A secondary school's robotics team enters a yearly indoor game. It needs a competition robot with an elevator that picks up soft rubber cones and inflated cubes from carpet and leaves them on shelves. A match lasts 150 seconds. The robot must line up with a shelf by moving sideways, without turning, and hold its ground when shoved. It ends the match on a tilting platform that it shares with two robots of its size.

The game's rules fix the battery, the stop button that cuts every drive by radio, and the bumper: 127 × 19 mm plywood, 63.5 mm foam and cloth. Motors and control units must be bought.

The team works in a small job shop for light metal and plastics. Nobody there may weld, and students do the work in six weeks of evenings.

| Item | Target or limit |
|---|---|
| Volume | 1 a year |
| Width over bumpers, both ways | 810 mm at most (platform 2,440 mm) |
| Height at rest | 1,100 mm at most, for the trailer |
| At the start | all but the bumpers inside the frame's outline |
| Mass without battery and bumpers | 56.7 kg at most |
| Load | one cone, 0.65 kg, base 210 mm square; or one cube, 0.07 kg, 240 mm |
| Release point | at least 950 mm up and 280 mm ahead of the frame |
| Floor to full height | 1.5 s at most |
| Driving speed | at least 4 m/s |
| Platform slope, elevator raised | 15° without tipping |
| Supply | one 12 V, 18 Ah battery, 181 × 77 × 167 mm |
| Battery change; bumper off for weighing | 2 min; 5 min |
| Materials and bought parts | US$9,000 at most |

## Design

**What the match asks of the structure**

I budget 49 kg complete, so each wheel carries 49 × 9.81 / 4 = 120 N. The stage is to weigh 2 kg, the carriage with its wrist drive 3.5 kg, and the head with its arms 4 kg. With a cone, about 10 kg stands high up when the elevator is raised. A hard stop at 1 g then pushes the tower with 100 N, about 1.2 m above the floor.

**Footprint and wheels**

Three robots on 2,440 mm leave 813 mm each. The prescribed bumper adds 86 mm a side. A 700 mm frame would come to 872 mm, so I take 609.6 mm, which gives 782 mm.

Skid-steered wheels can't move sideways. Wheels with 45° rollers can, but they pass on only about 0.7 of the grip, which matters in a shove. I choose four steered wheels, 476 mm apart.

In each module two motors hang under their plate, their lower ends 49 mm above the floor, so their mass stays low. Gears and a bevel pair give 50/14 × 17/27 × 45/15 = 6.75:1. The 101.6 mm wheel turns at 867 rpm for 4.6 m/s. Its rated 4 N m gives 79 N at the carpet, or 315 N for four wheels. A 15° slope needs 49 × 9.81 × sin 15° = 124 N.

Turning a standing wheel takes about 120 N × 0.035 m / 4 = 1.1 N m, against 11 N m rated. One four-point bearing, 80 × 100 × 10 mm, carries each turret. A side force of 120 N at the floor, 94 mm below it, tilts it with 11 N m.

**A metre of lift under 1.1 m**

The mouth picks up 75 mm above the floor and must let go at 950 mm, so the travel is at least 875 mm. With one stage, that travel, a 194 mm carriage and a 51 mm crossbar already make 1,120 mm. Three stages would fit, but the extra pair of uprights takes 83 mm of width. Two stages of 501 mm give 1,002 mm under a tower 852 mm high.

A cord over a pulley on the stage moves the carriage at twice the stage's speed, and a second cord draws it down. A winch pulls only one way, so a loop of roller chain drives the stage both ways.

The chain lifts the stage's weight once and the carriage's twice: (2 + 2 × 8.15) × 9.81 = 180 N. Two motors through 7:1 and a 22-tooth sprocket give 330 N rated and 680 N peak. At most half the peak, 340 N, reaches the 9 kN cord.

**Bearings that run on plain tube**

Linear rails a metre long would eat into the cost limit. Instead, ball bearings run directly on 50.8 × 25.4 mm tube: sixteen on milled blocks for fore and aft loads, eight for side loads, with 0.25 mm of play at each.

With the head level, head and cone pull the carriage over with about 19 N m. Its roller pairs stand 112 mm apart, so each loaded roller takes 19 / 0.112 / 2 = 85 N.

At the tower's rollers the hard stop adds 100 N × 0.4 m. The two stage uprights share 59 N m, and a section modulus of 3,070 mm³ each gives about 10 MPa. A 1.6 mm wall is enough there. The frame rails, which meet other robots, get 3.2 mm.

Gussets of 6.35 mm plate brace the tower fore and aft, and bent knees brace it sideways. All are riveted, since nobody may weld.

**If the elevator falls**

There is no holding brake: motor current holds the elevator. When the stop button cuts the drives, the controllers short the motors, which slows the fall. If the chain breaks, nothing does, and with the parts as heavy as drawn 180 × 1.2 × 0.501 = 108 J arrives at the bottom. Four polyurethane springs are sized for 25 J each in 9.5 mm, a mean force of 2.6 kN with a peak of perhaps twice that. Their stroke at 27 J must still be worked out.

The springs are meant for the robot, not for a hand beneath the carriage. So whenever someone reaches in, a steel rod, 12 mm thick and 450 mm long, props the elevator. It passes through the front 13 mm holes in the uprights of tower and stage, 640 mm above the floor, and carries the stage by its holes and the carriage from beneath, even with chain or cords broken. The rear holes must stay empty, since wires cross them outside the tower. The drive lifts the stage 254 mm and holds it while the rod is pushed in from the left, with the hands outside the tower. A spring clip at each end secures the rod, and then the drives are cut.

The carriage's lower edge then stands at 142 + 2 × 254 = 650 mm, 4 mm above the rod. If a cord breaks, about 10 kg drops those 4 mm and bends the rod to about 170 MPa, which drawn steel bears. The holes lie beside the side rollers' tracks. They take a fifth off an upright's section modulus, so 10 MPa becomes about 12. The rod is a tool for the team's box and doesn't ride on the robot.

A brake is still missing: before release the elevator's drive must get one that closes when the current is cut. With the parts as heavy as drawn, the chain carries about 180 × 1.2 = 216 N, which is 4.8 N m at the lift shaft. Behind that shaft the motors leave a radius of 31 mm, and the rear cross rail only 14 mm. The brake's type, place and feed must be worked out; the model doesn't have it yet.

**One head for cones and cubes**

A jaw would need a stroke for both pieces and careful aiming. Driven soft wheels draw either piece in and also throw it out. The outer stars' tips are 133 mm apart, so a cube or a cone's base bends them. Each side has one motor, geared 2.5:1 by belt. The 1.2 N m rated at the inner shaft is 24 N at the rim of a 101.6 mm wheel, against a cone's weight of 6.4 N.

The head plates are 4.8 mm polycarbonate. They reach outside the frame and get hit, and they spring back where thin aluminium would stay bent.

The wrist turns 110°, from 19° behind upright to just below level. With the head's mass taken 250 mm out, it needs 4 × 9.81 × 0.25 + 0.65 × 9.81 × 0.35 = 12 N m. A 25:1 gearbox and a 16 to 48 chain give 25 N m rated. At 180°/s the swing takes 0.6 s. The axle is a tempered steel hexagon, so the arms' hubs need no keys.

**Making one of each**

For one robot no mould or die pays. Tube and angle are sawn and drilled in jigs. Metal plates are laser-cut; bearing seats, threads and close holes are machined afterwards. Plastic plates are routed. Knees, stage stops and the battery tray are folded from 5052 sheet. Round spacers are turned, and odd shapes such as camera mounts are printed. The eight module motors and two elevator motors are one type, so one spare covers ten places.

Bearings, belts, chains, motors and control units are bought. Four gear parts in each module are not stock: the bevel pinion shaft, the 17-tooth gear on its flat, the double gear and the steering pulley shaft. A gear shop must cut them to drawing.

**Wires that travel**

The three motor controllers for wrist and head ride on the carriage. So three supply pairs and the bus pass through the cable chain, not nine phase wires and three encoder cables. One cable chain hangs between crossbar and stage; a second arches over the stage to the carriage. The head's wires pass once under the wrist axle and slacken as it opens. The front motors' feeds run through ducts in the cross rails, below the elevator.

**Building and servicing**

The frame is riveted first, then come the uprights and the elevator's gearbox. The modules are built on the bench and screwed on from below. Gussets and knees follow. Stage, carriage, wrist and head go in from above as one unit, and the crossbar closes the tower. Chain, cords and wiring come next, then battery and bumper.

The battery stands at the rear with nothing above it but its leads, under one strap with a cam buckle. The bumper drops over eight studs and is nutted from above.

**Against the brief**

- Volume, 1 a year: met; nothing needs a mould or die.
- Width: met, 782 mm.
- Height at rest: met, about 990 mm at the top camera's cable.
- Inside the frame at the start: to be measured. On paper the stowed head's lowest front bolts are 1 mm inside the line, and the rollers' play can use up most of that. Lower screw heads, or a stop bar that lets the head lean further back, must widen this gap.
- Mass: to be weighed; the estimate of 49 kg, which includes battery and bumpers, is below the limit. Stage, carriage and head as drawn look about 2 kg heavier than budgeted, which adds about a fifth to the elevator's loads.
- Load: torques and forces suffice; gripping both pieces is to be tested.
- Release point: met where a piece leaves the head; the middle of the outer wheels is 1,077 mm up and 326 mm ahead. The middle of a held piece is only about 252 mm ahead, so the wheels must push it out. Deeper shelves must be reached by throwing, which is to be tested.
- Lift time: about 0.9 s at 0.7 m/s stage speed and rated force; to be timed.
- Speed: 4.6 m/s on paper, above 4; to be timed.
- 15° slope: tipping is estimated at 29° with the elevator up and the wrist out; to be tested.
- Supply: met; the tray is 186 × 82 mm inside, and even a steady 120 A, the main breaker's rating, draws only 5 Ah in 150 s.
- Battery change and bumper removal: to be timed.
- Sideways travel and shoves: the steered wheels go sideways without turning and push back with 315 N rated; holding ground is to be tested against another robot.
- Six weeks of evenings: not shown; the students' hours and the gear shop's delivery time must be planned first.
- Cost: not costed; a priced parts list must be drawn up before release. Plain tube as the running track and one motor type in ten places serve it; the special gears work against it.

Weak spots I accept: the wrist chain has no tensioner, and the modules' gears run in grease without seals. Another I can't accept, and it stays open: a free fall from full height with the head out could bend the carriage. A 4 kg head stopped at 53 g, 407 mm out, puts 420 N m on each side tube, or 160 MPa at the roller holes, and the peak may be double, above the 276 MPa at which the tube yields. Each loaded roller gets 420 / 0.112 = 3.8 kN, but a 626 bears only about 1 kN at rest. The carriage needs springs with a longer stroke, or side tubes with a 3.2 mm wall and stronger rollers. With the head stowed the lever is about 130 mm and the tubes hold, at about 100 MPa even at the peak, but each loaded roller still gets about 1.2 kN, and twice that at the peak, and the rivets at the carriage's lower corners come near their limit. Rollers and rivets must be recalculated with that change, and checked after such a fall.

design.py (build123d, millimetres) builds the pieces and their assembly, and ends with product, the parts list, where each made piece names the folder of its shop programs. Part 1 of 5:

FILE: design.py
"""Cone and cube competition robot: swerve base, cascade elevator, wrist and wheeled head."""

import math
from collections import defaultdict
from contextlib import contextmanager
from functools import cache

from build123d import *


# ---------------------------------------------------------------- stock and standard faces
TUBE_W, TUBE_H = 25.4, 50.8  # 2 x 1 inch tube
WALL, RAIL_WALL = 1.6, 3.2
THIN, MEDIUM, THICK = 3.2, 4.8, 6.35  # 1/8, 3/16 and 1/4 inch plate
ANGLE = 25.4  # leg of the 1 x 1/8 inch angle
BEND_R = 4  # inside radius of the brackets that are bent from 1/8 inch sheet
HEX, HEX_FIT = 12.7, 12.8  # 1/2 inch hexagon shaft and the bores that slide on it
RIVET, RIVET_HOLE = 4.8, 4.9
M3_HOLE, M4_HOLE, M5_HOLE, M6_HOLE, M8_HOLE = 3.4, 4.5, 5.5, 6.6, 8.5
SUNK_HEAD = 11.2  # ISO 10642 M5
ACCESS, SOCKET, LEAD = 11, 15, 0.5  # holes that a screw's head and an M6 socket pass; lead-in chamfer
JOURNAL, TIGHT, PRESS, PLASTIC_PRESS = 0.008, 0.012, 0.025, 0.08  # grip of a bearing on its shaft and in its seat, of pins and large rings, and in plastics
SLEEVE_HOLE = 9.6  # for the sleeves that keep bolts from crushing a tube
CLINCH = {4: (5.4, 7.9)}  # shank and body of self-clinching nuts
PITCH = {3: 0.5, 4: 0.7, 5: 0.8, 6: 1.0, 8: 1.25}
BEARINGS = {  # bore, inner ring, outside, width
    "626": (6, 10.2, 19, 6), "686": (6, 8.4, 13, 5), "696": (6, 8.9, 15, 5), "608": (8, 12.5, 22, 7),
    "6800": (10, 12.9, 19, 5), "R6": (9.525, 14, 22.225, 7.14), "turret": (80, 87, 100, 10)}
HEX_BEARING, HEX_FLANGE, HEX_FLANGE_T, HEX_RING = 28.575, 31.1, 1.6, 19  # flanged 1/2 inch hexagon bearing, 1/4 inch under its flange
HEX_SEAT, PLASTIC_HEX_SEAT = HEX_BEARING - PRESS, HEX_BEARING - PLASTIC_PRESS
END_WASHER, END_WASHER_T = 18, 1.6  # ISO 7093 M6
END_THREAD = 14  # depth of the threads in the ends of bars
MOTOR_D, MOTOR_PILOT, MOTOR_BOSS, MOTOR_CIRCLE, MOTOR_SHAFT = 60, 19.05, 3, 50.8, 8  # CIM motor face, number 10-32 holes
MOTOR_SCREW, MOTOR_SCREW_PITCH, PILOT_HOLE = 4.83, 0.794, 19.3
LONG_MOTOR, SHORT_MOTOR = 81, 58
SPLINE_Z, SPLINE_ROOT, SPLINE_L = 14, 6.8, 22.5
KEYED_L, KEY, KEY_DEPTH, KEY_SPAN = 35, 2, 1.2, (16, 34)  # the NEO's round shaft and its 2 x 2 key
PINION_SEAT, SHAFT_SLIP = 8, 0.04  # a pinion's height above the motor's face, and the play of bores on motor shafts
HUB_CIRCLE, HUB_PILOT = 47.625, 28.575  # six-hole hub and plate sprocket
MODULE, GEAR_FACE, BACKLASH = 1.27, 9.5, 0.14  # 20 diametral pitch
BELT_PITCH, BELT_W, BELT_BACK, BELT_LINE, BELT_TOOTH = 5, 9, 1.7, 0.57, 2.1  # HTD 5M
GROOVE_R, GROOVE_DEPTH = 1.6, 2.2  # its pulleys
CHAIN_PITCH, CHAIN_ROLLER, CHAIN_INSIDE, CHAIN_W, CHAIN_H, SPROCKET_T = 6.35, 3.3, 3.2, 7, 5.8, 2.8  # ANSI 25

# ---------------------------------------------------------------- frame
HALF = 304.8
RAIL_Z, PAN_T = 38.1, 2.5  # the pan is 0.1 inch sheet
RAIL_TOP, RAIL_MID, PAN_Z = RAIL_Z + TUBE_H, RAIL_Z + TUBE_H / 2, RAIL_Z - PAN_T
RAIL_AT, RAIL_L, CROSS_L = HALF - TUBE_W / 2, 393.7, 2 * (HALF - TUBE_W)
CORNER_R = 12
CROSS_Y = (-12.7, 52.1)  # the two rails that carry the tower
PAN_RIVETS, CROSS_RIVETS = (-63.5, 0, 63.5), (-254, -127, 0, 127, 254)
SIDE_RIVETS, TIE_RIVETS = (-31.75, 19.05, 69.85), (239, 254)  # along the side rails, and in the top of the cross rails
RAIL_PLUG = (19, 18, 43.8)  # in each end of a cross rail
DUCT_X, DUCT_D, DUCT_BORE, DUCT_HOLE, DUCT_OVER = 146, 19, 16, 19.05, 2  # leads the front motors' feeds through the cross rails, below the lift
PAN_WINDOWS = ((135, 20, 240, 26), (228, 118, 80, 84), (50, 236, 52, 50), (0, 130, 180, 76))  # middle, length and width, on the right and mirrored

# ---------------------------------------------------------------- swerve module: origin on the steering axis, the corner toward +X +Y
TRACK = 476.25
EDGE = HALF - TRACK / 2
RAIL_LINE = EDGE - TUBE_W / 2
RAIL_SCREWS, RAIL_REACH = (RAIL_LINE, RAIL_LINE + 38.1), 114  # the second screw stands out as a stud for the bumper
WHEEL_D, WHEEL_W, RIM_D, WHEEL_ROOM = 101.6, 38.1, 89, 111
WHEEL_Z = WHEEL_D / 2
WHEEL_BOSS, WHEEL_BORE, WHEEL_WEB, WEB_T, WHEEL_RECESS = 30, 19, 11, 6, 82
MAIN_T, RING_SHOULDER, KEEPER_R = 12.7, 94, 55.5
MAIN_TOP, MOTOR_Z, GEAR_ROOM = RAIL_TOP + MAIN_T, 130, 12.7
TOP_Z, GEAR_Z = MOTOR_Z + THICK + GEAR_ROOM, MOTOR_Z + PINION_SEAT
POSTS, POST_D = ((-28, RAIL_LINE), (RAIL_LINE, -28), (-62, -48)), 9.525
PINION_Z, IDLER_Z, FIRST_Z, SECOND_Z, THIRD_Z, STEER_Z = 14, 44, 50, 27, 17, 50  # teeth
BEVEL_Z, CROWN_Z, BEVEL_MODULE, BEVEL_FACE = 15, 45, 1.5, 10
STEER_PULLEY_Z, TURRET_Z, STEER_CENTRES, STEER_FLANGE = 10, 60, 71.1, 19
DRIVE_ANGLE, STEER_ANGLE = 174, -84
MOTOR_R, IDLER_R = MODULE * (PINION_Z + 2 * IDLER_Z + FIRST_Z) / 2, MODULE * (IDLER_Z + FIRST_Z) / 2
STEER_MESH, BEVEL_X = MODULE * (PINION_Z + STEER_Z) / 2, MODULE * (SECOND_Z + THIRD_Z) / 2
SHAFT_ANGLE = STEER_ANGLE - math.degrees(math.acos((MOTOR_R**2 + STEER_CENTRES**2 - STEER_MESH**2) / (2 * MOTOR_R * STEER_CENTRES)))
PULLEY_Z, PULLEY_TOP, TURRET_TOP, TURRET_LIP, TURRET_BOSS, TURRET_SLOT, TURRET_RELIEF = 103.5, 114.5, 126, 1, 82, 41, 25
RING_CLAMP_T, RING_CLAMP_R, RING_NIP = 2.5, 43, 0.1  # plates under the steering bearing's inner ring, and how far the turret stops short of them
BEVEL_FOOT, BEVEL_SHANK, SHAFT_FLAT, GEAR_RECESS, END_PLAY = 102.5, 11, 3.5, 3.2, 0.2  # the bevel pinion's collar and shaft, the room for its end screw, and its play
SECOND_GEAR_Z, COLUMN_FOOT, COLUMN_COLLAR, COLUMN_SLIP = TURRET_TOP + 1, 105, 12.5, 0.02  # the column's bearings slide on by hand, f7
COLUMN_SHIM = (10.1, 12, 1.5)  # over the double gear; its thickness is picked at assembly to leave 0.05 to 0.2 of end play
FORK_T, FORK_OUT, FORK_SCREW, FORK_HALF, FORK_GAP, FORK_EYE = 9.5, 31.75, 19, 29.5, 14.5, 11.5
DOWEL, DOWEL_L, DOWEL_IN, DOWEL_SLIP, FORK_DOWEL = 3, 16, 7.5, 3.02, 25.5  # they set the forks, and so the bevel pair's mesh
FORK_X = FORK_OUT - FORK_T / 2
WHEEL_BOLT, WHEEL_HOLE, CROWN_CIRCLE = 9.525, 9.6, 39
GEAR_WINDOW, SHAFT_WINDOW, PINION_WINDOW, PIN_SLIP, MAGNET_SEAT, MAGNET_T = 84, 17, 13, 8.05, 6.1, 3
HANGER_ROOM = (-70, 73, 30)  # middle and radius of the hollow in the upper plates' edge that a bumper hanger passes
ENCODER, ENCODER_H, ENCODER_EDGE, ENCODER_SCREW, GUARD_LEG = 30, 17, 1.1, 17, 10
ENCODER_NIP, ENCODER_PLAY = 0.2, 0.4  # how far the guard's legs stop short of the plate, and the encoder's play between them


def polar(r, angle):
    return r * math.cos(math.radians(angle)), r * math.sin(math.radians(angle))


DRIVE_AT, STEER_AT = polar(MOTOR_R, DRIVE_ANGLE), polar(MOTOR_R, STEER_ANGLE)
IDLER_AT, SHAFT_AT = polar(IDLER_R, DRIVE_ANGLE), polar(STEER_CENTRES, SHAFT_ANGLE)
STEER_LINE = math.degrees(math.atan2(STEER_AT[1] - SHAFT_AT[1], STEER_AT[0] - SHAFT_AT[0]))

# ---------------------------------------------------------------- tower, stage and carriage
LIFT_Y, GAP, PLAY, TRAVEL = -50.8, 15.9, 0.25, 501
FRONT_Y, BACK_Y = LIFT_Y - TUBE_H / 2, LIFT_Y + TUBE_H / 2
STAGE_X = 152.4
TOWER_X, CARRIAGE_X = STAGE_X + TUBE_W + GAP, STAGE_X - TUBE_W - GAP
TOWER_OUT, TOWER_TOP = TOWER_X + TUBE_W / 2, 852
BAR_Y, BAR_Z, BAR_SPACER, BAR_SPACER_H, STUD_L = 38.1, TOWER_TOP - TUBE_H / 2, 50.8, 38.1, 145
STAGE_Z, STAGE_TOP = 100, 877
BUFFER_D, BUFFER_H, BUFFER_X = 20, 15, 70.5
LANDING_D, LANDING_BORE, LANDING_H, LANDING_ROOM = 32, 13.5, 40, 40  # ISO 10069-1; the four take the lift's free fall, 100 J, in 9.5 of their stroke
BUFFER_PIN, BUFFER_PIN_L, REST_L, REST_BOLT = 14, 12, 56, 20
CARRIAGE_Z, CARRIAGE_TOP = STAGE_Z + WALL + LANDING_H, STAGE_TOP - TUBE_W - BUFFER_H - TRAVEL
STOP_Z = BAR_Z - TUBE_H / 2 - TRAVEL - BUFFER_H  # the stage's upper stops, whose buffers meet the crossbar
STOP_X, STOP_TIP, STOP_FLANGE, STOP_ARM, STOP_RIVETS = 150.5, 140, (20, 56), (235, 272), (243, 264)
TOWER_ROLLER_Z, STAGE_ROLLER_Z, CARRIAGE_ROLLER_Z = 796, 152, (182, 294)
BLOCK_W, BLOCK_LIP, BLOCK_SEAT, BLOCK_BORE, BLOCK_BOSS = 20, 3, 7.5, 13, 9.5
BLOCK_STEP, BOSS_L, BLOCK_THREAD = TUBE_W / 2 + 0.25, 2, 12
ROLLER_UP, ROLLER_OUT = BEARINGS["626"][2] / 2 + PLAY, TUBE_W / 2 + GAP + 1
SIDE_ROLLER = TUBE_W / 2 + GAP - PLAY - BEARINGS["696"][2] / 2  # from the tube's middle
EAR_R, PAIR = 6.9, 5.4
STAGE_TIE_X, CARRIAGE_TIE_X = (-78, 42, 127), (-85, -30, 30, 85)  # rivets in the cross tubes
PLUG_W, PLUG_T, PLUG_L, PLUG_END, PLUG_SIDE = 47.4, 22, 46, 8, (12.7, 38.1)
END_PLUG_L, PLUG_ACCESS, CHEEK_PLUG = 52, 9, (187, 249)
CAP_H, CAP_T, CAP_SCREW, CAP_ROLLER_Z = 30, 14.4, 18, 868
YOKE_T, YOKE_H, YOKE_EAR, YOKE_SLOT = 6, 20, 10, 7
CAP_ROLLER_X = STAGE_X + TUBE_W / 2 + ROLLER_UP
GUSSET_RIVETS = (138, 249, 360, 471, 582)
GUSSET_OUT, GUARD_X, GUARD_Z, GUARD_TOP = TOWER_OUT + THICK, 263.5, 157, 600
GUARD_SCREWS = ((-87, 323), (35, 323), (-3, 491))
CLEAT_HOLE = 15  # from the angle's heel
KNEE_Z, KNEE_TIP, KNEE_LEG = (68, 148), 264, 22  # brace the tower sideways, outside the gussets
KNEE_RIVETS_X, KNEE_RIVETS_Z, KNEE_LINE = (227, 241, 255), (100, 119, GUSSET_RIVETS[0]), 78  # in the cross rail, in the upright, and the height of the former
LED_X, LED_Z, LED_PITCH, LED_COUNT = 198.5, 217, 50 / 3, 33
LIMIT_Y, LIMIT_Z, LIMIT_LEAD = -37, 720, 8  # the upper switch trips so far before the stop
TIE_PAD, TIE_PAD_AT = 28, (-46, 682)
PROP_HOLE, PROP_Z, PROP_LIFT = 13, 640, 254  # with the stage raised so far, a loose 12 mm rod through the front holes of all four uprights props stage and carriage; wires cross the rear ones

# lift gearbox and chain
LIFT_SPROCKET_Z, LIFT_PINION_Z, LIFT_GEAR_Z, LIFT_PITCHES = 22, 12, 84, 114
LIFT_R = CHAIN_PITCH / 2 / math.sin(math.pi / LIFT_SPROCKET_Z)
CHAIN_Y, LIFT_Z = 7, BAR_Z - LIFT_PITCHES * CHAIN_PITCH
BOX_Y = CROSS_Y[1] - TUBE_W / 2  # back of the gearbox
BOX_FRONT = BOX_Y - 2 * THICK - GEAR_ROOM
LIFT_MOTOR_ANGLES, LIFT_MESH = (48, 132), MODULE * (LIFT_PINION_Z + LIFT_GEAR_Z) / 2
BOX_BOLTS = ((-58, RAIL_MID - LIFT_Z), (58, RAIL_MID - LIFT_Z), (0, 80))
LIFT_SHAFT_L = BOX_Y - CHAIN_Y + 4.4
CHAIN_BUCKLE_Z = 768
ANCHOR_BOLTS, ANCHOR_ENDS, ANCHOR_SPAN, KEEPER_Z = (-46, -26), (-54, 8), (103, 157), 136
ANCHOR_STEP, ANCHOR_RELIEF = 126, 6  # above the stage's foot the anchor stands back from the carriage
COMB_T, COMB_ROLLERS, CHAIN_ROOM = 2.5, (5, 6, 7, 8), 0.3

# cord and cable chains
CORD_X, CORD_D, CORD_R, SHEAVE_D, SHEAVE_W = -CARRIAGE_X, 3, 17, 44, 10
SHEAVE_OUT, SHEAVE_GAP, SHEAVE_EAR, BRACKET_SCREW = 28, 12, 8, 15.9
UPPER_SHEAVE, LOWER_SHEAVE = (SHEAVE_OUT, 0), (32, 6.5)  # out from the bracket's foot and above its middle: the lower one clears the cross rail in a hard landing
SHIM_T, SHEAVE_SHIM = 1, 3
CORD_FRONT, CORD_BACK = BACK_Y + SHEAVE_OUT - CORD_R, BACK_Y + SHEAVE_OUT + CORD_R
BRACKET_SCREWS = (CORD_X - BRACKET_SCREW, CORD_X + BRACKET_SCREW)
CLAMP_BOLTS, CLAMP_Z, CLAMP_H, CLAMP_T, CORD_HOLE, CORD_MOUTH = (-129, -104), 815, 19, 12.7, 3.5, 5.5
BUCKLE_Z, BUCKLE_EYE = 714, 31
LINK_PITCH = 20
LOOP_X, LOOP_W, LOOP_H, LOOP_FRONT, LOOP_Z = -52, 23, 15, -10.5, 550  # camera's cable chain
LOOP_BACK = BAR_Y + TUBE_W / 2 + LOOP_H / 2
ARCH_X, ARCH_W, ARCH_H, ARCH_FRONT, ARCH_Z = 90, 28, 18, -10, 857  # carriage's cable chain
ARCH_BACK = BAR_Y + TUBE_W / 2 + ARCH_H / 2
LINK_WALL, LINK_FLOOR, LINK_BAR = 2.5, 2, 9
GUIDE_T, GUIDE_RIVETS, GUIDE_CROWN, DRUM_D = 4.8, (48, 62), (17, 878, 15), 20  # the drum clears the crossbar in a hard landing
DRUM_AT = ((ARCH_FRONT + ARCH_BACK) / 2, ARCH_Z + (ARCH_BACK - ARCH_FRONT - ARCH_H - DRUM_D) / 2)
LAMP_X, LAMP_BASE = 186, 9
LAMP_SCREWS = ((-16, 0), (-4, 0))

# ---------------------------------------------------------------- wrist and head: origin on the axle, Y along the arms, Z out of the front plate
AXLE_Y, AXLE_Z, LEAN, WRIST_RANGE = -208, 169, 19, 110
ARM_X, ARM_TAIL, ARM_SEAT = 38.1, 52, 28.6
ARM_TIP, ARM_BOLTS = 200, (84, 137, 188)
ADAPTER_W, ADAPTER_Y = 124, 72
CHEEK_X = CARRIAGE_X - TUBE_W / 2 - THICK
CHEEK_BOLTS = tuple((LIFT_Y + dy, z) for z in (198, 222) for dy in (-12.7, 12.7))
WRIST_SMALL_Z, WRIST_LARGE_Z, WRIST_RATIO, WRIST_CENTRES, WRIST_RISE = 16, 48, 25, 89.4, 6.4
REDUCER_AT = (AXLE_Y + polar(WRIST_CENTRES, WRIST_RISE)[0], AXLE_Z + polar(WRIST_CENTRES, WRIST_RISE)[1])
REDUCER_W, REDUCER_L, REDUCER_PILOT, REDUCER_SEAT = 50.8, 60, 21.9, 22
HUB_D, HUB_NOSE = 57.15, 2
CHEEK_OUT = CHEEK_X + THICK
SPROCKET_X = CHEEK_OUT + HEX_FLANGE_T + HUB_NOSE
CHAIN_X, AXLE_END, SMALL_END = SPROCKET_X + SPROCKET_T / 2, SPROCKET_X + SPROCKET_T + THICK, 124
STOP_BAR, STOP_PAD, STOP_PAD_L = 12.7, 17.5, 30  # the arms lie on it when stowed, their tails at the other end of the range
STOP_SEAT, STOP_SEAT_DEPTH = 12.8, 2.5  # its ends lie in the cheeks
STOP_REACH = (TUBE_H + STOP_PAD) / 2 / math.cos(math.radians(WRIST_RANGE / 2))
STOP_AT = tuple(a + b for a, b in zip((AXLE_Y, AXLE_Z), polar(STOP_REACH, WRIST_RANGE / 2 - LEAN)))
COVER_Z, COVER_W = (185, 225), (54, 43)  # its width at the foot and at the top
COVER_HOLES = ((-80, 196), (-80, 206))
HARNESS_R = 25  # the head's wires pass once under the axle, and slacken as the wrist opens
BUS_JOINT = (94, -95, 263)  # a lever connector in the bus, in front of the carriage
ENCODER_HOLES = ((-184, 158), (-184, 180))
PANEL_Z, PANEL_BOLT_Z, DRIVERS_X, DRIVER_SCREW = (202, 281), 240, (-52, 0, 52), 28
REAR_Z = TUBE_H / 2 + THIN
HEAD_IN, HEAD_ROOM = REAR_Z + MEDIUM, 106
HEAD_OUT = HEAD_IN + HEAD_ROOM
INNER_AT, OUTER_AT = (85, 276.4), (130, 424.7)
SPACERS_AT, LOW_BOLT = ((143, 328), (80.5, 198)), (74, 146)
HEAD_FOOT, THROAT, REAR_THROAT, PRONG_R = 127, 171, (218, 34), 20
MOTOR_PULLEY_Z, INNER_PULLEY_Z, LINK_PULLEY_Z = 12, 30, 18
HEAD_MOTOR_R, HEAD_MOTOR_WAY, HEAD_MOTOR_TURN = 47.85, -101, 60  # from the inner shaft, on a 205 belt
HEAD_MOTOR_AT = tuple(a + b for a, b in zip(INNER_AT, polar(HEAD_MOTOR_R, HEAD_MOTOR_WAY)))
HEAD_MOTOR_Z, MOTOR_SPACER_R, MOTOR_SHAFT_HOLE, PULLEY_HUB = REAR_Z - THICK, 22, 12, 16  # a spacer keeps the motor's shaft off the black wheel
STACK_Z = HEAD_OUT + MEDIUM - THICK  # inner face of the front bearings
FOOT_Z = REAR_Z + THICK  # inner face of the rear bearings
LANE, LANES_Z = 10.5, (FOOT_Z + 1.5, FOOT_Z + 13)
WHEELS_Z = FOOT_Z + 24.5
BLACK_D, BLACK_W, BLUE_D, BLUE_W, STAR_D, STAR_W = 101.6, 38.1, 76.2, 25.4, 127, 12.7
CLIP_Z, CLIP_T, SENSOR_AT = 66, 8, (140, 345)
SENSOR_L, SENSOR_W, SENSOR_SCREW = 30, 18, 11
CLIP_BOSS, THROAT_BAR, THROAT_SENSOR = 15, 10, 25
CRADLE_SAG, CRADLE_T, CRADLE_EYE, CRADLE_BAND = 32, 2.4, 20, 8

# ---------------------------------------------------------------- cameras, control units and battery
CAMERA_L, CAMERA_W, CAMERA_T, CAMERA_HOLES, MOUNT_T = 97, 56, 30, (44, 23), 4
CAMERA_LENS, CAMERA_LAMPS = -10, ((20, -8.5), (20, 0), (20, 8.5), (29, 0))  # across the case, and from the lens
TOP_CAMERA_AT, TOP_CAMERA_TILT, MOUNT_BOLTS = (0, -88.5, 928.5), 36, (-30, 30)
SIDE_CAMERA_AT = (-233.5, -108, 548)
LOW_CAMERA_AT, LOW_PLATE, LOW_HOLES = (-238, -103, 223), 50, 14
UNIT_FEET = 8
RIO_SCREWS, SWITCH_SCREWS, RADIO_SCREWS = ((-10, 302), (50, 182)), ((-10, 182), (50, 182)), ((-10, 398), (8, 450))
PAN_UNITS = {  # middle, length, width, height
    "Power hub": ((0, 130), 225, 111, 40), "Main breaker": ((-150, 130), 46, 74, 38), "Regulator": ((150, 120), 52, 57, 20),
    "Gyro": ((0, -62), 45, 45, 13), "Vision computer": ((-247, -68), 58, 80, 28)}
UNIT_INSET, UNIT_FLANGE = 7, 4
BATTERY_L, BATTERY_W, BATTERY_H, BATTERY_Y = 181, 77, 167, 236
TRAY_T, TRAY_R, TRAY_WALL, TRAY_SIDE, TRAY_END, TRAY_STUD = 1.6, 2, 30, 170, 60, (83, 22)
TRAY_IN = (BATTERY_L / 2 + 2.5, BATTERY_W / 2 + 2.5)  # takes the largest battery that the rules allow
STRAP_W, STRAP_T, STRAP_SLOT = 25, 1.2, (30, 4)
PLUG_WALL, PLUG_Z = 157, 167  # the tray's tall end, and the middle of the battery's plug on it
SB50_L, SB50_W, SB50_H, SB50_HOLES = 81.3, 35.1, 15.8, ((-22, -9.55), (-22, 9.55))  # the battery's plug, mated

# ---------------------------------------------------------------- bumper
BUMPER_IN, BUMPER_MID, BUMPER_GAP = 308, 112.5, 260
BOARD_T, BOARD_H, FOAM_D, FOAM_BORE, CLOTH = 19, 127, 63.5, 22, 0.5
BOARD_OUT, BOARD_END = BUMPER_IN + BOARD_T, BUMPER_GAP / 2 + CLOTH
CLOTH_EDGE, CLOTH_CORNER = 20, 45
FOAM_END = 317
CORNER_LEG, CORNER_Z, CORNER_L, CORNER_HOLE, CORNER_PITCH = 38.1, 108, 60, 26, 20
HANGER_L, HANGER_HOLES, HANGER_AT = 30, (18, 42), TRACK / 2 - RAIL_SCREWS[1]  # 2 x 1 x 3/16 inch angle, two on each side
PILOT = 3.5


# ================================================================ outlines
BASE = (Align.CENTER, Align.CENTER, Align.MIN)
SIDES = (-1, 1)
UP, DOWN, RIGHT, LEFT, BACK, FRONT = (0, 0, 1), (0, 0, -1), (1, 0, 0), (-1, 0, 0), (0, 1, 0), (0, -1, 0)


def facing(point, way, x=None):
    """A place whose Z points along way."""
    return Location(Plane(point, x_dir=x or (BACK if abs(way[0]) > 0.9 else RIGHT), z_dir=way))


def tangents(rounds):
    """For each (x, y, r), taken anticlockwise, the directions in which a taut line meets and leaves it; r < 0 is a hollow."""
    leave = [math.atan2(b[1] - a[1], b[0] - a[0]) - math.acos((a[2] - b[2]) / math.dist(a[:2], b[:2])) for a, b in zip(rounds, [*rounds[1:], rounds[0]])]
    return [(leave[k - 1], leave[k - 1] + (leave[k] - leave[k - 1]) % math.copysign(math.tau, c[2])) for k, c in enumerate(rounds)]


def rim(circle, angle):
    return circle[0] + circle[2] * math.cos(angle), circle[1] + circle[2] * math.sin(angle)


def wrapped(*rounds):
    """The face inside a line drawn taut round circles."""
    turns, edges = tangents(rounds), []
    for k, (circle, (meet, leave)) in enumerate(zip(rounds, turns)):
        last = rim(rounds[k - 1], turns[k - 1][1])
        if math.dist(last, rim(circle, meet)) > 1e-6:
            edges.append(Edge.make_line(last, rim(circle, meet)))
        if circle[2]:
            edges.append(Edge.make_three_point_arc(*(rim(circle, a) for a in (meet, (meet + leave) / 2, leave))))
    return Face(Wire(edges))


def rounded(*corners):
    """The face inside corners (x, y) or (x, y, fillet), taken anticlockwise."""
    rounds = []
    for before, corner, after in zip([corners[-1], *corners], corners, [*corners[1:], corners[0]]):
        p, r = Vector(corner[:2]), corner[2] if len(corner) > 2 else 0
        a, b = (Vector(before[:2]) - p).normalized(), (Vector(after[:2]) - p).normalized()
        centre = p + (a + b).normalized() * (r / math.sin(math.radians(a.get_angle(b)) / 2)) if r else p
        rounds.append((centre.X, centre.Y, math.copysign(r, b.cross(a).Z)))
    return wrapped(*rounds)


def both(*points):
    """The right half's points, then their mirror images in the opposite order."""
    return [*points, *((-p[0], *p[1:]) for p in reversed(points) if p[0])]


def mirrored(*points):
    return [(s * x, y) for x, y in points for s in SIDES]


def block(x0, x1, y0, y1, z0, z1, mode=Mode.ADD):
    with Locations(((x0 + x1) / 2, (y0 + y1) / 2, (z0 + z1) / 2)):
        Box(abs(x1 - x0), abs(y1 - y0), abs(z1 - z0), mode=mode)


def disc(d, z0, z1, at=(0, 0), mode=Mode.ADD):
    with Locations((*at, z0)):
        Cylinder(d / 2, z1 - z0, align=BASE, mode=mode)


def holes(d, points, way=UP, depth=None):
    """Holes along way: through all, or from each point to a depth."""
    with Locations(*(facing(p, way) for p in points)):
        Hole(d / 2, depth)


def half_section(*points):
    """(diameter, z) points as the face that a revolve about Z takes."""
    return Face(Wire.make_polygon([(d / 2, 0, z) for d, z in points]))


def blind(d, depth, points, way=UP, tapped=False):
    """Drilled holes with their point, into faces that look along way; a tapped one is drilled three pitches deeper."""
    core, deep = (d - PITCH[d], depth + 3 * PITCH[d]) if tapped else (d, depth)
    steps = [(d, -depth), (core, -depth)] if tapped else []
    tool = Solid.revolve(half_section((0, 0), (d, 0), *steps, (core, -deep), (0, -deep - 0.3 * core)), 360, Axis.Z)
    with Locations(*(facing(p, way) for p in points)):
        add(tool, mode=Mode.SUBTRACT)


def hexagon(across):
    """Corners toward X."""
    return Face(Wire.make_polygon([polar(across / math.sqrt(3), 60 * k) for k in range(6)]))


def flatted(d, flat):
    """A round with one flat toward +X."""
    half = math.sqrt(d * d / 4 - flat * flat)
    return Face(Wire([Edge.make_three_point_arc((flat, half), (-d / 2, 0), (flat, -half)), Edge.make_line((flat, -half), (flat, half))]))


def prism(face, z0, z1, mode=Mode.ADD):
    extrude(Pos(0, 0, z0) * face, z1 - z0, dir=UP, mode=mode)


def tube_section(w, h, wall):
    return Face(Wire.make_rect(w, h), [Wire.make_rect(w - 2 * wall, h - 2 * wall)])


def angle_section(leg, wall, rise=None):
    return rounded((0, 0), (leg, 0), (leg, wall), (wall, wall), (wall, rise or leg), (0, rise or leg))


def repeated(count, spans):
    """The face inside one pitch's spans of (radius, degrees), repeated all round: a span of two points is an arc, of one a line."""
    last, edges = polar(spans[-1][-1][0], spans[-1][-1][1] - 360 / count), []
    for k in range(count):
        for span in spans:
            points = [polar(r, a + k * 360 / count) for r, a in span]
            edges.append(Edge.make_three_point_arc(last, *points) if len(points) == 2 else Edge.make_line(last, *points))
            last = points[-1]
    return Face(Wire(edges))


def flank(teeth, module, r, shift=0.0):
    """Half the angle that a 20 degree involute tooth spans at radius r."""
    involute, base = lambda a: math.tan(a) - a, teeth * module / 2 * math.cos(math.radians(20))
    thick = module * (math.pi / 2 + 2 * shift * math.tan(math.radians(20))) - BACKLASH
    return math.degrees(thick / (teeth * module) + involute(math.radians(20)) - involute(math.acos(min(base / r, 1))))


@cache
def spur(teeth, shift=0.0):
    """A tooth stands on +X."""
    pitch = teeth * MODULE / 2
    root, tip = pitch + (shift - 1.25) * MODULE, pitch + (shift + 1) * MODULE
    start = max(root, pitch * math.cos(math.radians(20)))
    a, b, c = ((r, flank(teeth, MODULE, r, shift)) for r in (start, (start + tip) / 2, tip))
    foot = [[(root, a[1])]] if start > root else []
    rise = [[(root, -a[1])], [(start, -a[1])]] if start > root else [[(root, -a[1])]]
    return repeated(teeth, [*rise, [(b[0], -b[1]), (tip, -c[1])], [c], [b, a], *foot])


def meshed(phase, teeth, way, other):
    """The angle at which a gear of other teeth, standing in direction way, meshes with one turned by phase."""
    return way + 180 + 180 / other - (phase - way) * teeth / other


def bevel_teeth(teeth, mate):
    """Straight bevel teeth whose cone has its apex at the origin and opens along +Z, and the (diameter, z) of toe and heel under their roots."""
    cone, length = math.atan2(teeth, mate), BEVEL_MODULE * math.hypot(teeth, mate) / 2
    virtual, toe = teeth / math.cos(cone), 1 - BEVEL_FACE / length
    pitch, shift = virtual * BEVEL_MODULE / 2, 0.3 if teeth < mate else -0.3
    spot = lambda out, side=0: Vector(length * math.sin(cone) + out * math.cos(cone), side, length * math.cos(cone) - out * math.sin(cone))
    rises = [(shift + h) * BEVEL_MODULE for h in (-1.6, -0.7, -0.15, 0.4, 0.95)]
    half = [polar(pitch + h, flank(virtual, BEVEL_MODULE, pitch + h, shift)) for h in rises]
    heel = [spot(x - pitch, -y) for x, y in half] + [spot(x - pitch, y) for x, y in reversed(half)]
    tooth = Solid.make_loft([Wire.make_polygon([p * toe for p in heel]), Wire.make_polygon(heel)], ruled=True)
    root = spot((shift - 1.3) * BEVEL_MODULE)
    return [Rot(Z=360 * k / teeth) * tooth for k in range(teeth)], [(2 * root.X * f, root.Z * f) for f in (toe - 0.01, 1.01)]


def spline(play=0.0):
    root, tip, pitch = (SPLINE_ROOT + play) / 2, (MOTOR_SHAFT + play) / 2, 360 / SPLINE_Z
    return repeated(SPLINE_Z, [[(root, -0.35 * pitch)], [(tip, -0.15 * pitch)], [(tip, 0.15 * pitch)], [(root, 0.35 * pitch)]])


def pulley_r(teeth):
    """Outside radius of an HTD pulley."""
    return teeth * BELT_PITCH / math.tau - BELT_LINE


@cache
def pulley(teeth):
    r = pulley_r(teeth)
    waist = math.hypot(r - GROOVE_DEPTH + GROOVE_R, GROOVE_R)
    mouth, side = (math.degrees(math.asin(GROOVE_R / at)) for at in (r, waist))
    return repeated(teeth, [[(r, -180 / teeth), (r, -mouth)], [(waist, -side)], [(r - GROOVE_DEPTH, 0), (waist, side)], [(r, mouth)]])


def sprocket_r(teeth):
    """Pitch radius."""
    return CHAIN_PITCH / 2 / math.sin(math.pi / teeth)


@cache
def sprocket(teeth):
    """A roller's seat lies on +X."""
    r, seat = sprocket_r(teeth), CHAIN_ROLLER / 2 + 0.15
    side, tip = math.degrees(seat / r), 180 / teeth - math.degrees(0.35 / r)
    return repeated(teeth, [[(r + 1.7, -tip)], [(r - 0.3, -side)], [(r - seat, 0), (r - 0.3, side)], [(r + 1.7, tip)]])


def loop(rounds):
    """The length of a closed line round circles, and a function that gives (x, y, outward angle, on a straight) at a distance along it."""
    turns, legs = tangents(rounds), []
    for k, (circle, (meet, leave)) in enumerate(zip(rounds, turns)):
        a, b = rim(rounds[k - 1], meet), rim(circle, meet)
        legs.append((math.dist(a, b), lambda f, a=a, b=b, n=meet: (a[0] + f * (b[0] - a[0]), a[1] + f * (b[1] - a[1]), n, True)))
        legs.append((circle[2] * (leave - meet), lambda f, c=circle, n=meet, m=leave: (*rim(c, n + f * (m - n)), n + f * (m - n), False)))
    total = sum(length for length, _ in legs)

    def along(s):
        s %= total
        for length, point in legs:
            if s <= length + 1e-9:
                return point(s / length)
            s -= length

    return total, along


# ================================================================ standard parts
CAP, BUTTON, SUNK, BOLT, TAPPING = "Cap screw", "Button screw", "Countersunk screw", "Hexagon bolt", "Tapping screw"
STANDARD = {CAP: "ISO4762", BUTTON: "ISO7380", SUNK: "ISO10642", BOLT: "ISO4017", TAPPING: "TAPPING", "Lock nut": "ISO10511", "Nut": "ISO4032", "Rivet": "RIVET", "Threaded rod": "ROD", "Washer": "ISO7089",
            "Clinch nut": "CLINCH", "Clinch stud": "STUD", "Set screw": "ISO4026"}
CAP_HEAD, BUTTON_HEAD, SPANNER = {3: 5.5, 4: 7, 5: 8.5, 6: 10, 8: 13}, {3: 5.7, 4: 7.6, 5: 9.5, 6: 10.5}, {3: 5.5, 4: 7, 5: 8, 6: 10, 8: 13}
NUT_H, LOCK_H = {3: 2.4, 4: 3.2, 5: 4.7, 6: 5.2, 8: 6.8}, {3: 4, 4: 5, 5: 6.2, 6: 7, 8: 9.2}
WASHERS = {4: (4.3, 9, 0.8), 5: (5.3, 10, 1), 6: (6.4, 12, 1.6)}


def shank(d, length):
    return [(0, -length), (d - 1, -length), (d, 0.5 - length), (d, 0)]


def make_cap_screw(d, length, head=None):
    head = head or CAP_HEAD[d]
    with BuildPart() as screw:
        revolve(half_section(*shank(d, length), (head, 0), (head, 0.9 * d), (0.9 * head, d), (0, d)), Axis.Z)
        prism(hexagon(0.8 * d), 0.45 * d, d, Mode.SUBTRACT)
    return screw.part


def make_button_screw(d, length):
    head, high = BUTTON_HEAD[round(d)], 0.55 * round(d)
    with BuildPart() as screw:
        revolve(half_section(*shank(d, length), (head, 0), (head, 0.15 * high), (0.85 * head, 0.5 * high), (0.45 * head, high), (0, high)), Axis.Z)
        prism(hexagon(0.6 * d), 0.3 * high, high, Mode.SUBTRACT)
    return screw.part


def make_sunk_screw(d, length):
    with BuildPart() as screw:
        revolve(half_section(*shank(d, length)[:3], (d, -0.62 * d), (2.24 * d, 0), (0, 0)), Axis.Z)
        prism(hexagon(0.6 * d), -0.44 * d, 0, Mode.SUBTRACT)
    return screw.part


def make_bolt(d, length):
    with BuildPart() as bolt:
        revolve(half_section(*shank(d, length), (0, 0)), Axis.Z)
        prism(hexagon(SPANNER[d]), 0, 2 * d / 3)
    return bolt.part


def make_tapping_screw(d, length):
    with BuildPart() as screw:
        revolve(half_section((0, -length), (0.2 * d, -length), (d, 0.8 * d - length), (d, 0), (1.9 * d, 0), (1.9 * d, 0.48 * d), (1.24 * d, 0.83 * d), (0, 0.83 * d)), Axis.Z)
    return screw.part


def make_rod(d, length):
    with BuildPart() as rod:
        revolve(half_section(*shank(d, length), (0, 0)), Axis.Z)
    return rod.part


def make_set_screw(d, length):
    with BuildPart() as screw:
        revolve(half_section(*shank(d, length), (0, 0)), Axis.Z)
        prism(hexagon(d / 2), -0.4 * d, 0, Mode.SUBTRACT)
    return screw.part


def make_nut(d, lock=True):
    with BuildPart() as nut:
        prism(hexagon(SPANNER[d]), 0, NUT_H[d])
        if lock:
            revolve(half_section((0, NUT_H[d]), (0.94 * SPANNER[d], NUT_H[d]), (0.8 * SPANNER[d], LOCK_H[d]), (0, LOCK_H[d])), Axis.Z)
        Hole(d / 2)
    return nut.part


def make_clinch_nut(d):
    shank_d, body = CLINCH[d]
    with BuildPart() as nut:
        disc(shank_d, -0.9, 0)
        disc(body, 0, 2)
        Hole(d / 2)
    return nut.part


def make_stud(d, length):
    with BuildPart() as stud:
        revolve(half_section((0, 0), (d, 0), (d, length - 0.35), (d - 0.7, length), (0, length)), Axis.Z)
    return stud.part


def make_rivet(grip):
    head = [(1.75 * RIVET, 0), (1.3 * RIVET, 0.4 * RIVET), (0, 0.6 * RIVET)]
    with BuildPart() as rivet:
        revolve(half_section(*((d, -grip - z) for d, z in reversed(head)), (RIVET, -grip), (RIVET, 0), *head), Axis.Z)
    return rivet.part


def make_ring(bore, outside, length):
    """Washers, and spacers that are a length of tube."""
    with BuildPart() as ring:
        disc(outside, 0, length)
        Hole(bore / 2)
    return ring.part


def make_washer(d):
    return make_ring(*WASHERS[d])


def make_inner_ring(size):
    bore, ring, _, width = BEARINGS[size]
    return make_ring(bore, ring, width)


def make_outer_ring(size):
    _, ring, outside, width = BEARINGS[size]
    return make_ring(ring + 0.1, outside, width)


def make_roller(size):
    bore, _, outside, width = BEARINGS[size]
    return make_ring(bore, outside, width)


def make_hex_bearing():
    """The flange lies on z = 0, the body below."""
    with BuildPart() as ring:
        disc(HEX_BEARING, -THICK, 0)
        disc(HEX_FLANGE, 0, HEX_FLANGE_T)
        Hole(HEX_RING / 2 + 0.05)
        revolve(half_section((21, HEX_FLANGE_T), (21, 1), (25, 1), (25, HEX_FLANGE_T)), Axis.Z, mode=Mode.SUBTRACT)
    return ring.part


def make_hex_ring():
    with BuildPart() as ring:
        disc(HEX_RING, -THICK, HEX_FLANGE_T)
        prism(hexagon(HEX_FIT), -THICK, HEX_FLANGE_T, Mode.SUBTRACT)
    return ring.part


def make_pin(d, length):
    with BuildPart() as pin:
        disc(d, 0, length)
        chamfer(pin.edges().filter_by(GeomType.CIRCLE), 0.2)
    return pin.part


def make_buffer():
    with BuildPart() as buffer:
        disc(BUFFER_D, 0, BUFFER_H)
        holes(5, [(0, 0, 0)], depth=10)
    return buffer.part


MOTOR_HOLES = [(0, side * MOTOR_CIRCLE / 2) for side in SIDES]


def make_motor(length, fluted=False):
    """The face lies on z = 0, the shaft points up."""
    with BuildPart() as case:
        revolve(half_section((0, -length), (MOTOR_D - 5, -length), (MOTOR_D, 2.5 - length), (MOTOR_D, -28), (MOTOR_D - 1.5, -28), (MOTOR_D - 1.5, -27), (MOTOR_D, -27),
                             (MOTOR_D, -1), (MOTOR_D - 2, 0), (MOTOR_PILOT, 0), (MOTOR_PILOT, MOTOR_BOSS), (0, MOTOR_BOSS)), Axis.Z)
        disc(10.1, -40, MOTOR_BOSS, mode=Mode.SUBTRACT)
        holes(MOTOR_SCREW, MOTOR_HOLES, depth=9)
        if fluted:
            with Locations((0, 0, -27.5)), PolarLocations(MOTOR_D / 2 + 4.8, 6):
                Cylinder(6, 27.5, align=BASE, mode=Mode.SUBTRACT)
            with Locations((0, 0, -48)), PolarLocations(MOTOR_D / 2, 5, -10, 25):
                Box(3, 1.2, 18, mode=Mode.SUBTRACT)
    return case.part


def make_spline_rotor():
    with BuildPart() as rotor:
        disc(10, -39.9, MOTOR_BOSS)
        prism(spline(), MOTOR_BOSS, SPLINE_L)
        holes(4, [(0, 0, SPLINE_L)], depth=11.5)
    return rotor.part


def make_keyed_rotor():
    with BuildPart() as rotor:
        disc(10, -39.9, MOTOR_BOSS)
        disc(MOTOR_SHAFT, MOTOR_BOSS, KEYED_L)
        block(MOTOR_SHAFT / 2 - KEY_DEPTH, MOTOR_SHAFT, -KEY / 2, KEY / 2, *KEY_SPAN, Mode.SUBTRACT)
    return rotor.part


def make_key():
    """In the motor's coordinates."""
    floor = MOTOR_SHAFT / 2 - KEY_DEPTH
    with BuildPart() as key:
        block(floor, floor + KEY, -KEY / 2, KEY / 2, *KEY_SPAN)
    return key.part


def make_pinion(teeth, shift=0.0):
    """In the motor's coordinates."""
    with BuildPart() as pinion:
        prism(spur(teeth, shift), PINION_SEAT, PINION_SEAT + GEAR_FACE)
        disc(11, PINION_SEAT + GEAR_FACE, SPLINE_L)
        prism(spline(SHAFT_SLIP), 0, SPLINE_L, Mode.SUBTRACT)
    return pinion.part


def make_hex_gear(teeth, shift=0.0):
    with BuildPart() as gear:
        prism(spur(teeth, shift), 0.5, GEAR_FACE - 0.5)
        for z0, z1 in ((0.5, 3), (GEAR_FACE - 3, GEAR_FACE - 0.5)):
            disc((teeth - 7) * MODULE, z0, z1, mode=Mode.SUBTRACT)
        disc(HEX_RING, 0, GEAR_FACE)
        prism(hexagon(HEX_FIT), 0, GEAR_FACE, Mode.SUBTRACT)
    return gear.part


def make_belt(first, second, centres):
    """On pulleys at the origin and on +X; the teeth are drawn on the free runs."""
    rounds = [(0, 0, pulley_r(first) + 0.02), (centres, 0, pulley_r(second) + 0.02)]
    length, along = loop(rounds)
    spots = [along(s * BELT_PITCH) for s in range(int(length / BELT_PITCH))]
    free = [(x, y, a) for x, y, a, _ in spots if all(math.dist((x, y), c[:2]) > c[2] + BELT_TOOTH + 1.5 for c in rounds)]
    with BuildPart() as belt:
        with BuildSketch():
            add(wrapped(*((x, y, r + BELT_BACK) for x, y, r in rounds)))
            add(wrapped(*rounds), mode=Mode.SUBTRACT)
            with Locations(*(Pos(x, y) * Rot(Z=math.degrees(a)) for x, y, a in free)):
                add(rounded((0.5, -1.5), (0.5, 1.5), (-1.2, 1.3), (-BELT_TOOTH, 0.6), (-BELT_TOOTH, -0.6), (-1.2, -1.3)))
        extrude(amount=BELT_W)
    return belt.part


def make_chain(first, second, centres, links, buckle=None):
    """Roller chain about z = 0, on sprockets at the origin and on +X. buckle: where a turnbuckle lies in the run on -Y."""
    rounds = [(0, 0, sprocket_r(first)), (centres, 0, sprocket_r(second))]
    length, along = loop(rounds)
    step = length / links
    waist = [(along(step * (k + f)), h * CHAIN_H / 2) for k in range(links) for f, h in ((-0.22, 1), (0.22, 1), (0.5, 0.68))]
    outer, inner = (Wire.make_polygon([rim((x, y, side * h), a) for (x, y, a, _), h in waist]) for side in (1, -1))
    with BuildPart() as chain:
        for side in SIDES:
            prism(Face(outer, [inner]), *sorted((side * CHAIN_INSIDE / 2, side * CHAIN_W / 2)))
        with Locations(*(along(step * k)[:2] for k in range(links))):
            Cylinder(CHAIN_ROLLER / 2, CHAIN_INSIDE)
        if buckle:
            extrude(Plane.YZ * Pos(-rounds[0][2], 0, buckle) * hexagon(8), 17, both=True)
    return chain.part


def make_hub_sprocket(teeth, behind, ahead):
    """The teeth lie about z = 0."""
    with BuildPart() as wheel:
        prism(sprocket(teeth), -SPROCKET_T / 2, SPROCKET_T / 2)
        disc(HEX_RING, -behind, ahead)
        prism(hexagon(HEX_FIT), -behind, ahead, Mode.SUBTRACT)
    return wheel.part


# ================================================================ frame
MODULES = [Rot(Z=90 * k) * Pos(TRACK / 2, TRACK / 2) for k in range(4)]
RAIL_HOLES = [(-along, RAIL_LINE) for along in RAIL_SCREWS] + [(RAIL_LINE, -along) for along in RAIL_SCREWS]
MODULE_SCREWS = [*RAIL_HOLES, (RAIL_LINE, RAIL_LINE)]
PAN_RIVETS_AT = mirrored(*((RAIL_AT, y) for y in SIDE_RIVETS)) + [(x, s * RAIL_AT) for s in SIDES for x in PAN_RIVETS] + [(x, y) for x in CROSS_RIVETS for y in CROSS_Y]
FRAME_TIE_HOLES = [(RAIL_AT, y) for y in SIDE_RIVETS] + [(x, y) for x in TIE_RIVETS for y in CROSS_Y]
FOOT_BOLTS = [RAIL_MID + s * TUBE_W / 2 for s in SIDES]
REST_BOLTS = mirrored(*((BUFFER_X + s * REST_BOLT, FOOT_BOLTS[1]) for s in SIDES))
TRAY_STUDS = mirrored(*((TRAY_STUD[0], s * TRAY_STUD[1]) for s in SIDES))


def unit_screws(name):
    """Two opposite corners of a control unit, from its middle; all four of the power hub."""
    _, length, width, _ = PAN_UNITS[name]
    return [(s * (length / 2 - UNIT_INSET), t * (width / 2 - UNIT_INSET)) for s in SIDES for t in SIDES if s == t or name == "Power hub"]


PAN_NUTS = [(x + dx, y + dy) for name, ((x, y), *_) in PAN_UNITS.items() for dx, dy in unit_screws(name)]

def make_pan():
    with BuildPart() as pan:
        with BuildSketch():
            RectangleRounded(2 * HALF, 2 * HALF, CORNER_R)
            with Locations(*MODULES):
                Circle(WHEEL_ROOM / 2, mode=Mode.SUBTRACT)
            for x, y, length, width in PAN_WINDOWS:
                with Locations(*{(x, y), (-x, y)}):
                    RectangleRounded(length, width, 8, mode=Mode.SUBTRACT)
            with Locations(*((0, BATTERY_Y + s * (BATTERY_W + STRAP_SLOT[1]) / 2) for s in SIDES)):
                SlotOverall(*STRAP_SLOT, mode=Mode.SUBTRACT)
        extrude(amount=PAN_T)
        holes(RIVET_HOLE, PAN_RIVETS_AT)
        holes(M5_HOLE, [(m * Pos(p)).position for m in MODULES for p in MODULE_SCREWS] + mirrored((BUFFER_X, LIFT_Y)))
        holes(M4_HOLE, [(x, BATTERY_Y + y) for x, y in TRAY_STUDS])
        holes(CLINCH[4][0], PAN_NUTS)
    return pan.part


def make_rail(side=False):
    """A side rail's inner wall is on +Y; the bolts of the cross rails go in through the outer one."""
    with BuildPart() as rail:
        extrude(Plane.YZ * tube_section(TUBE_W, TUBE_H, RAIL_WALL), RAIL_L / 2, both=True)
        holes(M5_HOLE, mirrored(*((TRACK / 2 - a, 0) for a in RAIL_SCREWS)))
        if side:
            holes(RIVET_HOLE, [(x, 0) for x in SIDE_RIVETS])
            for d, wall, way in ((M6_HOLE, TUBE_W / 2, BACK), (ACCESS, -TUBE_W / 2, FRONT)):
                holes(d, [(x, wall, z - RAIL_MID) for x in CROSS_Y for z in FOOT_BOLTS], way, RAIL_WALL)
        else:
            holes(RIVET_HOLE, [(x, 0, -TUBE_H / 2) for x in PAN_RIVETS], DOWN, RAIL_WALL)
    return rail.part


def sleeved(points, wall):
    """Bolt holes at (x, z) across a standing tube; the rear wall lets a sleeve in."""
    holes(M5_HOLE, [(x, -TUBE_W / 2, z) for x, z in points], FRONT, wall)
    holes(SLEEVE_HOLE, [(x, TUBE_W / 2, z) for x, z in points], BACK, wall)


SLEEVES = {"Rail sleeve": TUBE_W - RAIL_WALL, "Bar sleeve": TUBE_W - WALL, "Foot sleeve": TUBE_H}


def make_sleeve(name):
    return make_ring(M5_HOLE, POST_D, SLEEVES[name])


def make_cross_rail(rear=False):
    with BuildPart() as rail:
        extrude(Plane.YZ * tube_section(TUBE_W, TUBE_H, RAIL_WALL), CROSS_L / 2, both=True)
        holes(RIVET_HOLE, [(x, 0, -TUBE_H / 2) for x in CROSS_RIVETS], DOWN, RAIL_WALL)
        holes(RIVET_HOLE, [(s * x, 0, TUBE_H / 2) for s in SIDES for x in TIE_RIVETS], UP, RAIL_WALL)
        holes(DUCT_HOLE, mirrored((DUCT_X, 0)), BACK)
        if rear:
            sleeved([(LIFT_R + x, 0) for x, _ in BOX_BOLTS[:2]], RAIL_WALL)
            holes(RIVET_HOLE, [(s * (TOWER_OUT - CLEAT_HOLE), TUBE_W / 2, t * TUBE_W / 2) for s in SIDES for t in SIDES], BACK, RAIL_WALL)
        else:
            sleeved([(x, z - RAIL_MID) for x, z in mirrored(*((TOWER_X, z) for z in FOOT_BOLTS)) + REST_BOLTS], RAIL_WALL)
            holes(RIVET_HOLE, [(s * x, -TUBE_W / 2, KNEE_LINE - RAIL_MID) for s in SIDES for x in KNEE_RIVETS_X], FRONT, RAIL_WALL)
    return rail.part


def make_rail_plug():
    """Bolted to a side rail, it carries the cross rail that stands over it."""
    with BuildPart() as plug:
        Box(*RAIL_PLUG)
        holes(6, [(0, 0, z - RAIL_MID) for z in FOOT_BOLTS], RIGHT)
    return plug.part


DUCT_L = CROSS_Y[1] - CROSS_Y[0] + TUBE_W + 2 * DUCT_OVER


def make_frame_tie():
    inner, (front, rear), half, wall = TIE_RIVETS[0] - 11, CROSS_Y, TUBE_W / 2 - 0.5, HALF - TUBE_W
    first, last = SIDE_RIVETS[0] - 11, SIDE_RIVETS[2] + 11
    with BuildPart() as tie:
        prism(rounded((HALF, first, 4), (HALF, last, 4), (wall, last, 8), (inner, rear + half, 8), (inner, rear - half, 8), (wall, rear - half, 12), (wall, front + half, 12),
                      (inner, front + half, 8), (inner, front - half, 8), (wall, front - half, 8), (wall, first, 4)), 0, THIN)
        holes(RIVET_HOLE, FRAME_TIE_HOLES)
    return tie.part


def make_corner_post():
    return make_ring(M5_HOLE, TUBE_W / 2, TUBE_H)


# ================================================================ swerve module
MODULE_MOTORS = [Pos(*DRIVE_AT) * Rot(Z=DRIVE_ANGLE), Pos(*STEER_AT) * Rot(Z=STEER_LINE)]
FORK_SCREWS = [(s * FORK_X, t * FORK_SCREW) for s in SIDES for t in SIDES]
FORK_DOWELS = [(s * FORK_X, t * FORK_DOWEL) for s in SIDES for t in SIDES]
FORK_TOP, GEAR_FLOOR = RAIL_TOP - RING_CLAMP_T, SECOND_GEAR_Z + GEAR_FACE - GEAR_RECESS
BEVEL_HEAD = TURRET_TOP - TURRET_LIP
HOLLOWS = (*HANGER_ROOM[:2], -HANGER_ROOM[2]), (*HANGER_ROOM[1::-1], -HANGER_ROOM[2])
GUARD_HOLES = [(s * ENCODER_SCREW, -s * ENCODER_SCREW) for s in SIDES]
KEEPER_HOLES = [polar(KEEPER_R, 45 + 120 * k) for k in range(3)]
CROWN_HOLES = [polar(CROWN_CIRCLE / 2, 120 * k) for k in range(3)]


def bearing_seat(size, at, z, way):
    """In the face at z, which looks along way; its shoulder bears on the outer ring only."""
    _, _, seat, deep = BEARINGS[size]
    holes(seat - 2, [at])
    holes(seat - TIGHT, [(*at, z)], way, deep)


def make_main_plate():
    reach, inside, waist = RAIL_REACH, EDGE - TUBE_W + 0.7, 62
    with BuildPart() as plate:
        prism(rounded((EDGE, EDGE, CORNER_R), (-reach, EDGE, 6), (-reach, inside, 6), (-waist, inside, 14), (-waist, -28, 20), (-76, -52, 9), (-24, -86, 12), (0, -waist, 20),
                      (inside, -waist, 14), (inside, -reach, 6), (EDGE, -reach, 6)), 0, MAIN_T)
        Hole(RING_SHOULDER / 2)
        disc(BEARINGS["turret"][2] - PRESS, 0, BEARINGS["turret"][3], mode=Mode.SUBTRACT)
        bearing_seat("686", SHAFT_AT, MAIN_T, UP)
        holes(5, [*MODULE_SCREWS, *POSTS])
        holes(6, KEEPER_HOLES)
    return plate.part


def make_motor_plate():
    with BuildPart() as plate:
        prism(wrapped((*POSTS[1], 9), (0, 0, 50), (*POSTS[0], 9), HOLLOWS[0], (*DRIVE_AT, 31), (*POSTS[2], 14), (*STEER_AT, 31), HOLLOWS[1]), 0, THICK)
        Hole(GEAR_WINDOW / 2)
        holes(PILOT_HOLE, [DRIVE_AT, STEER_AT])
        holes(M5_HOLE, [*POSTS, *((m * Pos(p)).position for m in MODULE_MOTORS for p in MOTOR_HOLES)])
        holes(BEARINGS["608"][0], [IDLER_AT])
        holes(SHAFT_WINDOW, [SHAFT_AT])
    return plate.part


def make_top_plate():
    with BuildPart() as plate:
        prism(wrapped((*POSTS[1], 9), (12, 12, 16), (*POSTS[0], 9), HOLLOWS[0], (*DRIVE_AT, 26), (*POSTS[2], 11), (*STEER_AT, 26), HOLLOWS[1]), 0, THICK)
        for window in (((-29, 44), (-66, 29), (-50, 14), (-27, 14)), ((-24, -4), (-49, -3), (-56, -38)), ((-16, -14), (-50, -46), (-19, -55)), ((-58, -4), (-98, -6), (-65, -38)),
                       ((-7, -22), (-9, -56), (10, -78), (26, -52)), ((20, -29), (44, -30), (33, -52)), ((-88, 22), (-106, 29), (-115, 6), (-107, 4)), ((22, -88), (4, -107), (6, -115), (29, -106))):
            prism(rounded(*((*p, 2.5) for p in window)), 0, THICK, Mode.SUBTRACT)
        bearing_seat("6800", (0, 0), 0, DOWN)
        bearing_seat("686", SHAFT_AT, 0, DOWN)
        holes(PINION_WINDOW, [DRIVE_AT, STEER_AT])
        holes(PIN_SLIP, [IDLER_AT])
        holes(M5_HOLE, POSTS)
        holes(3, GUARD_HOLES)
    return plate.part


def make_module_post():
    return make_ring(M5_HOLE, POST_D, MOTOR_Z - MAIN_TOP)


def make_gear_spacer():
    return make_ring(M5_HOLE, POST_D, GEAR_ROOM)


def make_turret():
    """Carries the forks inside the steering bearing; its rim is the large pulley. z is the height above the floor."""
    spigot, shoulder, _, width = BEARINGS["turret"]
    seat, foot = BEARINGS["608"][2], RAIL_TOP + RING_NIP
    with BuildPart() as turret:
        revolve(half_section((0, foot), (spigot - 1, foot), (spigot + TIGHT, foot + LEAD), (spigot + TIGHT, RAIL_TOP + width), (shoulder - 1, RAIL_TOP + width), (shoulder - 1, PULLEY_Z),
                             (TURRET_BOSS, PULLEY_Z), (TURRET_BOSS, TURRET_TOP), (0, TURRET_TOP)), Axis.Z)
        prism(pulley(TURRET_Z), PULLEY_Z, PULLEY_TOP)
        block(-TURRET_SLOT / 2, TURRET_SLOT / 2, -shoulder, shoulder, RAIL_TOP, PULLEY_Z, Mode.SUBTRACT)
        holes(BEARINGS["6800"][0], [(0, 0)])
        holes(M5_HOLE, FORK_SCREWS)
        blind(DOWEL_SLIP, DOWEL_IN, [(*p, foot) for p in FORK_DOWELS], DOWN)
        holes(seat - 3, mirrored((BEVEL_X, 0)))
        holes(TURRET_RELIEF, [(0, s * TURRET_RELIEF) for s in SIDES])
        disc(seat - TIGHT, RAIL_TOP, BEVEL_HEAD, (BEVEL_X, 0), Mode.SUBTRACT)
    return turret.part


def make_ring_clamp():
    """Between a fork and the steering bearing's inner ring; on the bench it holds the bevel pinion upright."""
    with BuildPart() as plate:
        with BuildSketch():
            Circle(RING_CLAMP_R)
            split(bisect_by=Plane.YZ.offset(TURRET_SLOT / 2))
        extrude(amount=RING_CLAMP_T)
        holes(BEVEL_SHANK + 0.6, [(BEVEL_X, 0)])
        holes(M5_HOLE, FORK_SCREWS[2:])
        holes(DOWEL + 0.4, FORK_DOWELS[2:])
    return plate.part


def make_bearing_spacer():
    """Between the outer rings of the bevel pinion's two bearings; it takes the pinion's thrust up to the turret's lip."""
    _, _, seat, deep = BEARINGS["608"]
    return make_ring(seat - 4, seat - 1, BEVEL_HEAD - BEVEL_FOOT - 2 * deep)


def make_inner_spacer():
    """Between the inner rings of the same two bearings."""
    bore, _, _, deep = BEARINGS["608"]
    return make_ring(bore + 0.1, BEVEL_SHANK, BEVEL_HEAD - BEVEL_FOOT - 2 * deep)


def make_column():
    """Pressed into the turret; the double gear slides down it to its collar, and its top carries the encoder's magnet."""
    d, top = BEARINGS["6800"][0], TOP_Z + THICK
    with BuildPart() as column:
        revolve(half_section((0, COLUMN_FOOT), (d - 1, COLUMN_FOOT), (d + PRESS, COLUMN_FOOT + 0.5), (d + PRESS, TURRET_TOP), (COLUMN_COLLAR, TURRET_TOP), (COLUMN_COLLAR, SECOND_GEAR_Z),
                             (d - COLUMN_SLIP, SECOND_GEAR_Z), (d - COLUMN_SLIP, top - 0.5), (d - 1, top), (0, top)), Axis.Z)
        disc(MAGNET_SEAT, top - MAGNET_T, top, mode=Mode.SUBTRACT)
    return column.part


def make_column_spacer():
    """Between the inner rings of the double gear's two bearings."""
    bore, _, _, deep = BEARINGS["6800"]
    return make_ring(bore + 0.1, COLUMN_COLLAR, GEAR_Z + GEAR_FACE - SECOND_GEAR_Z - 2 * deep)
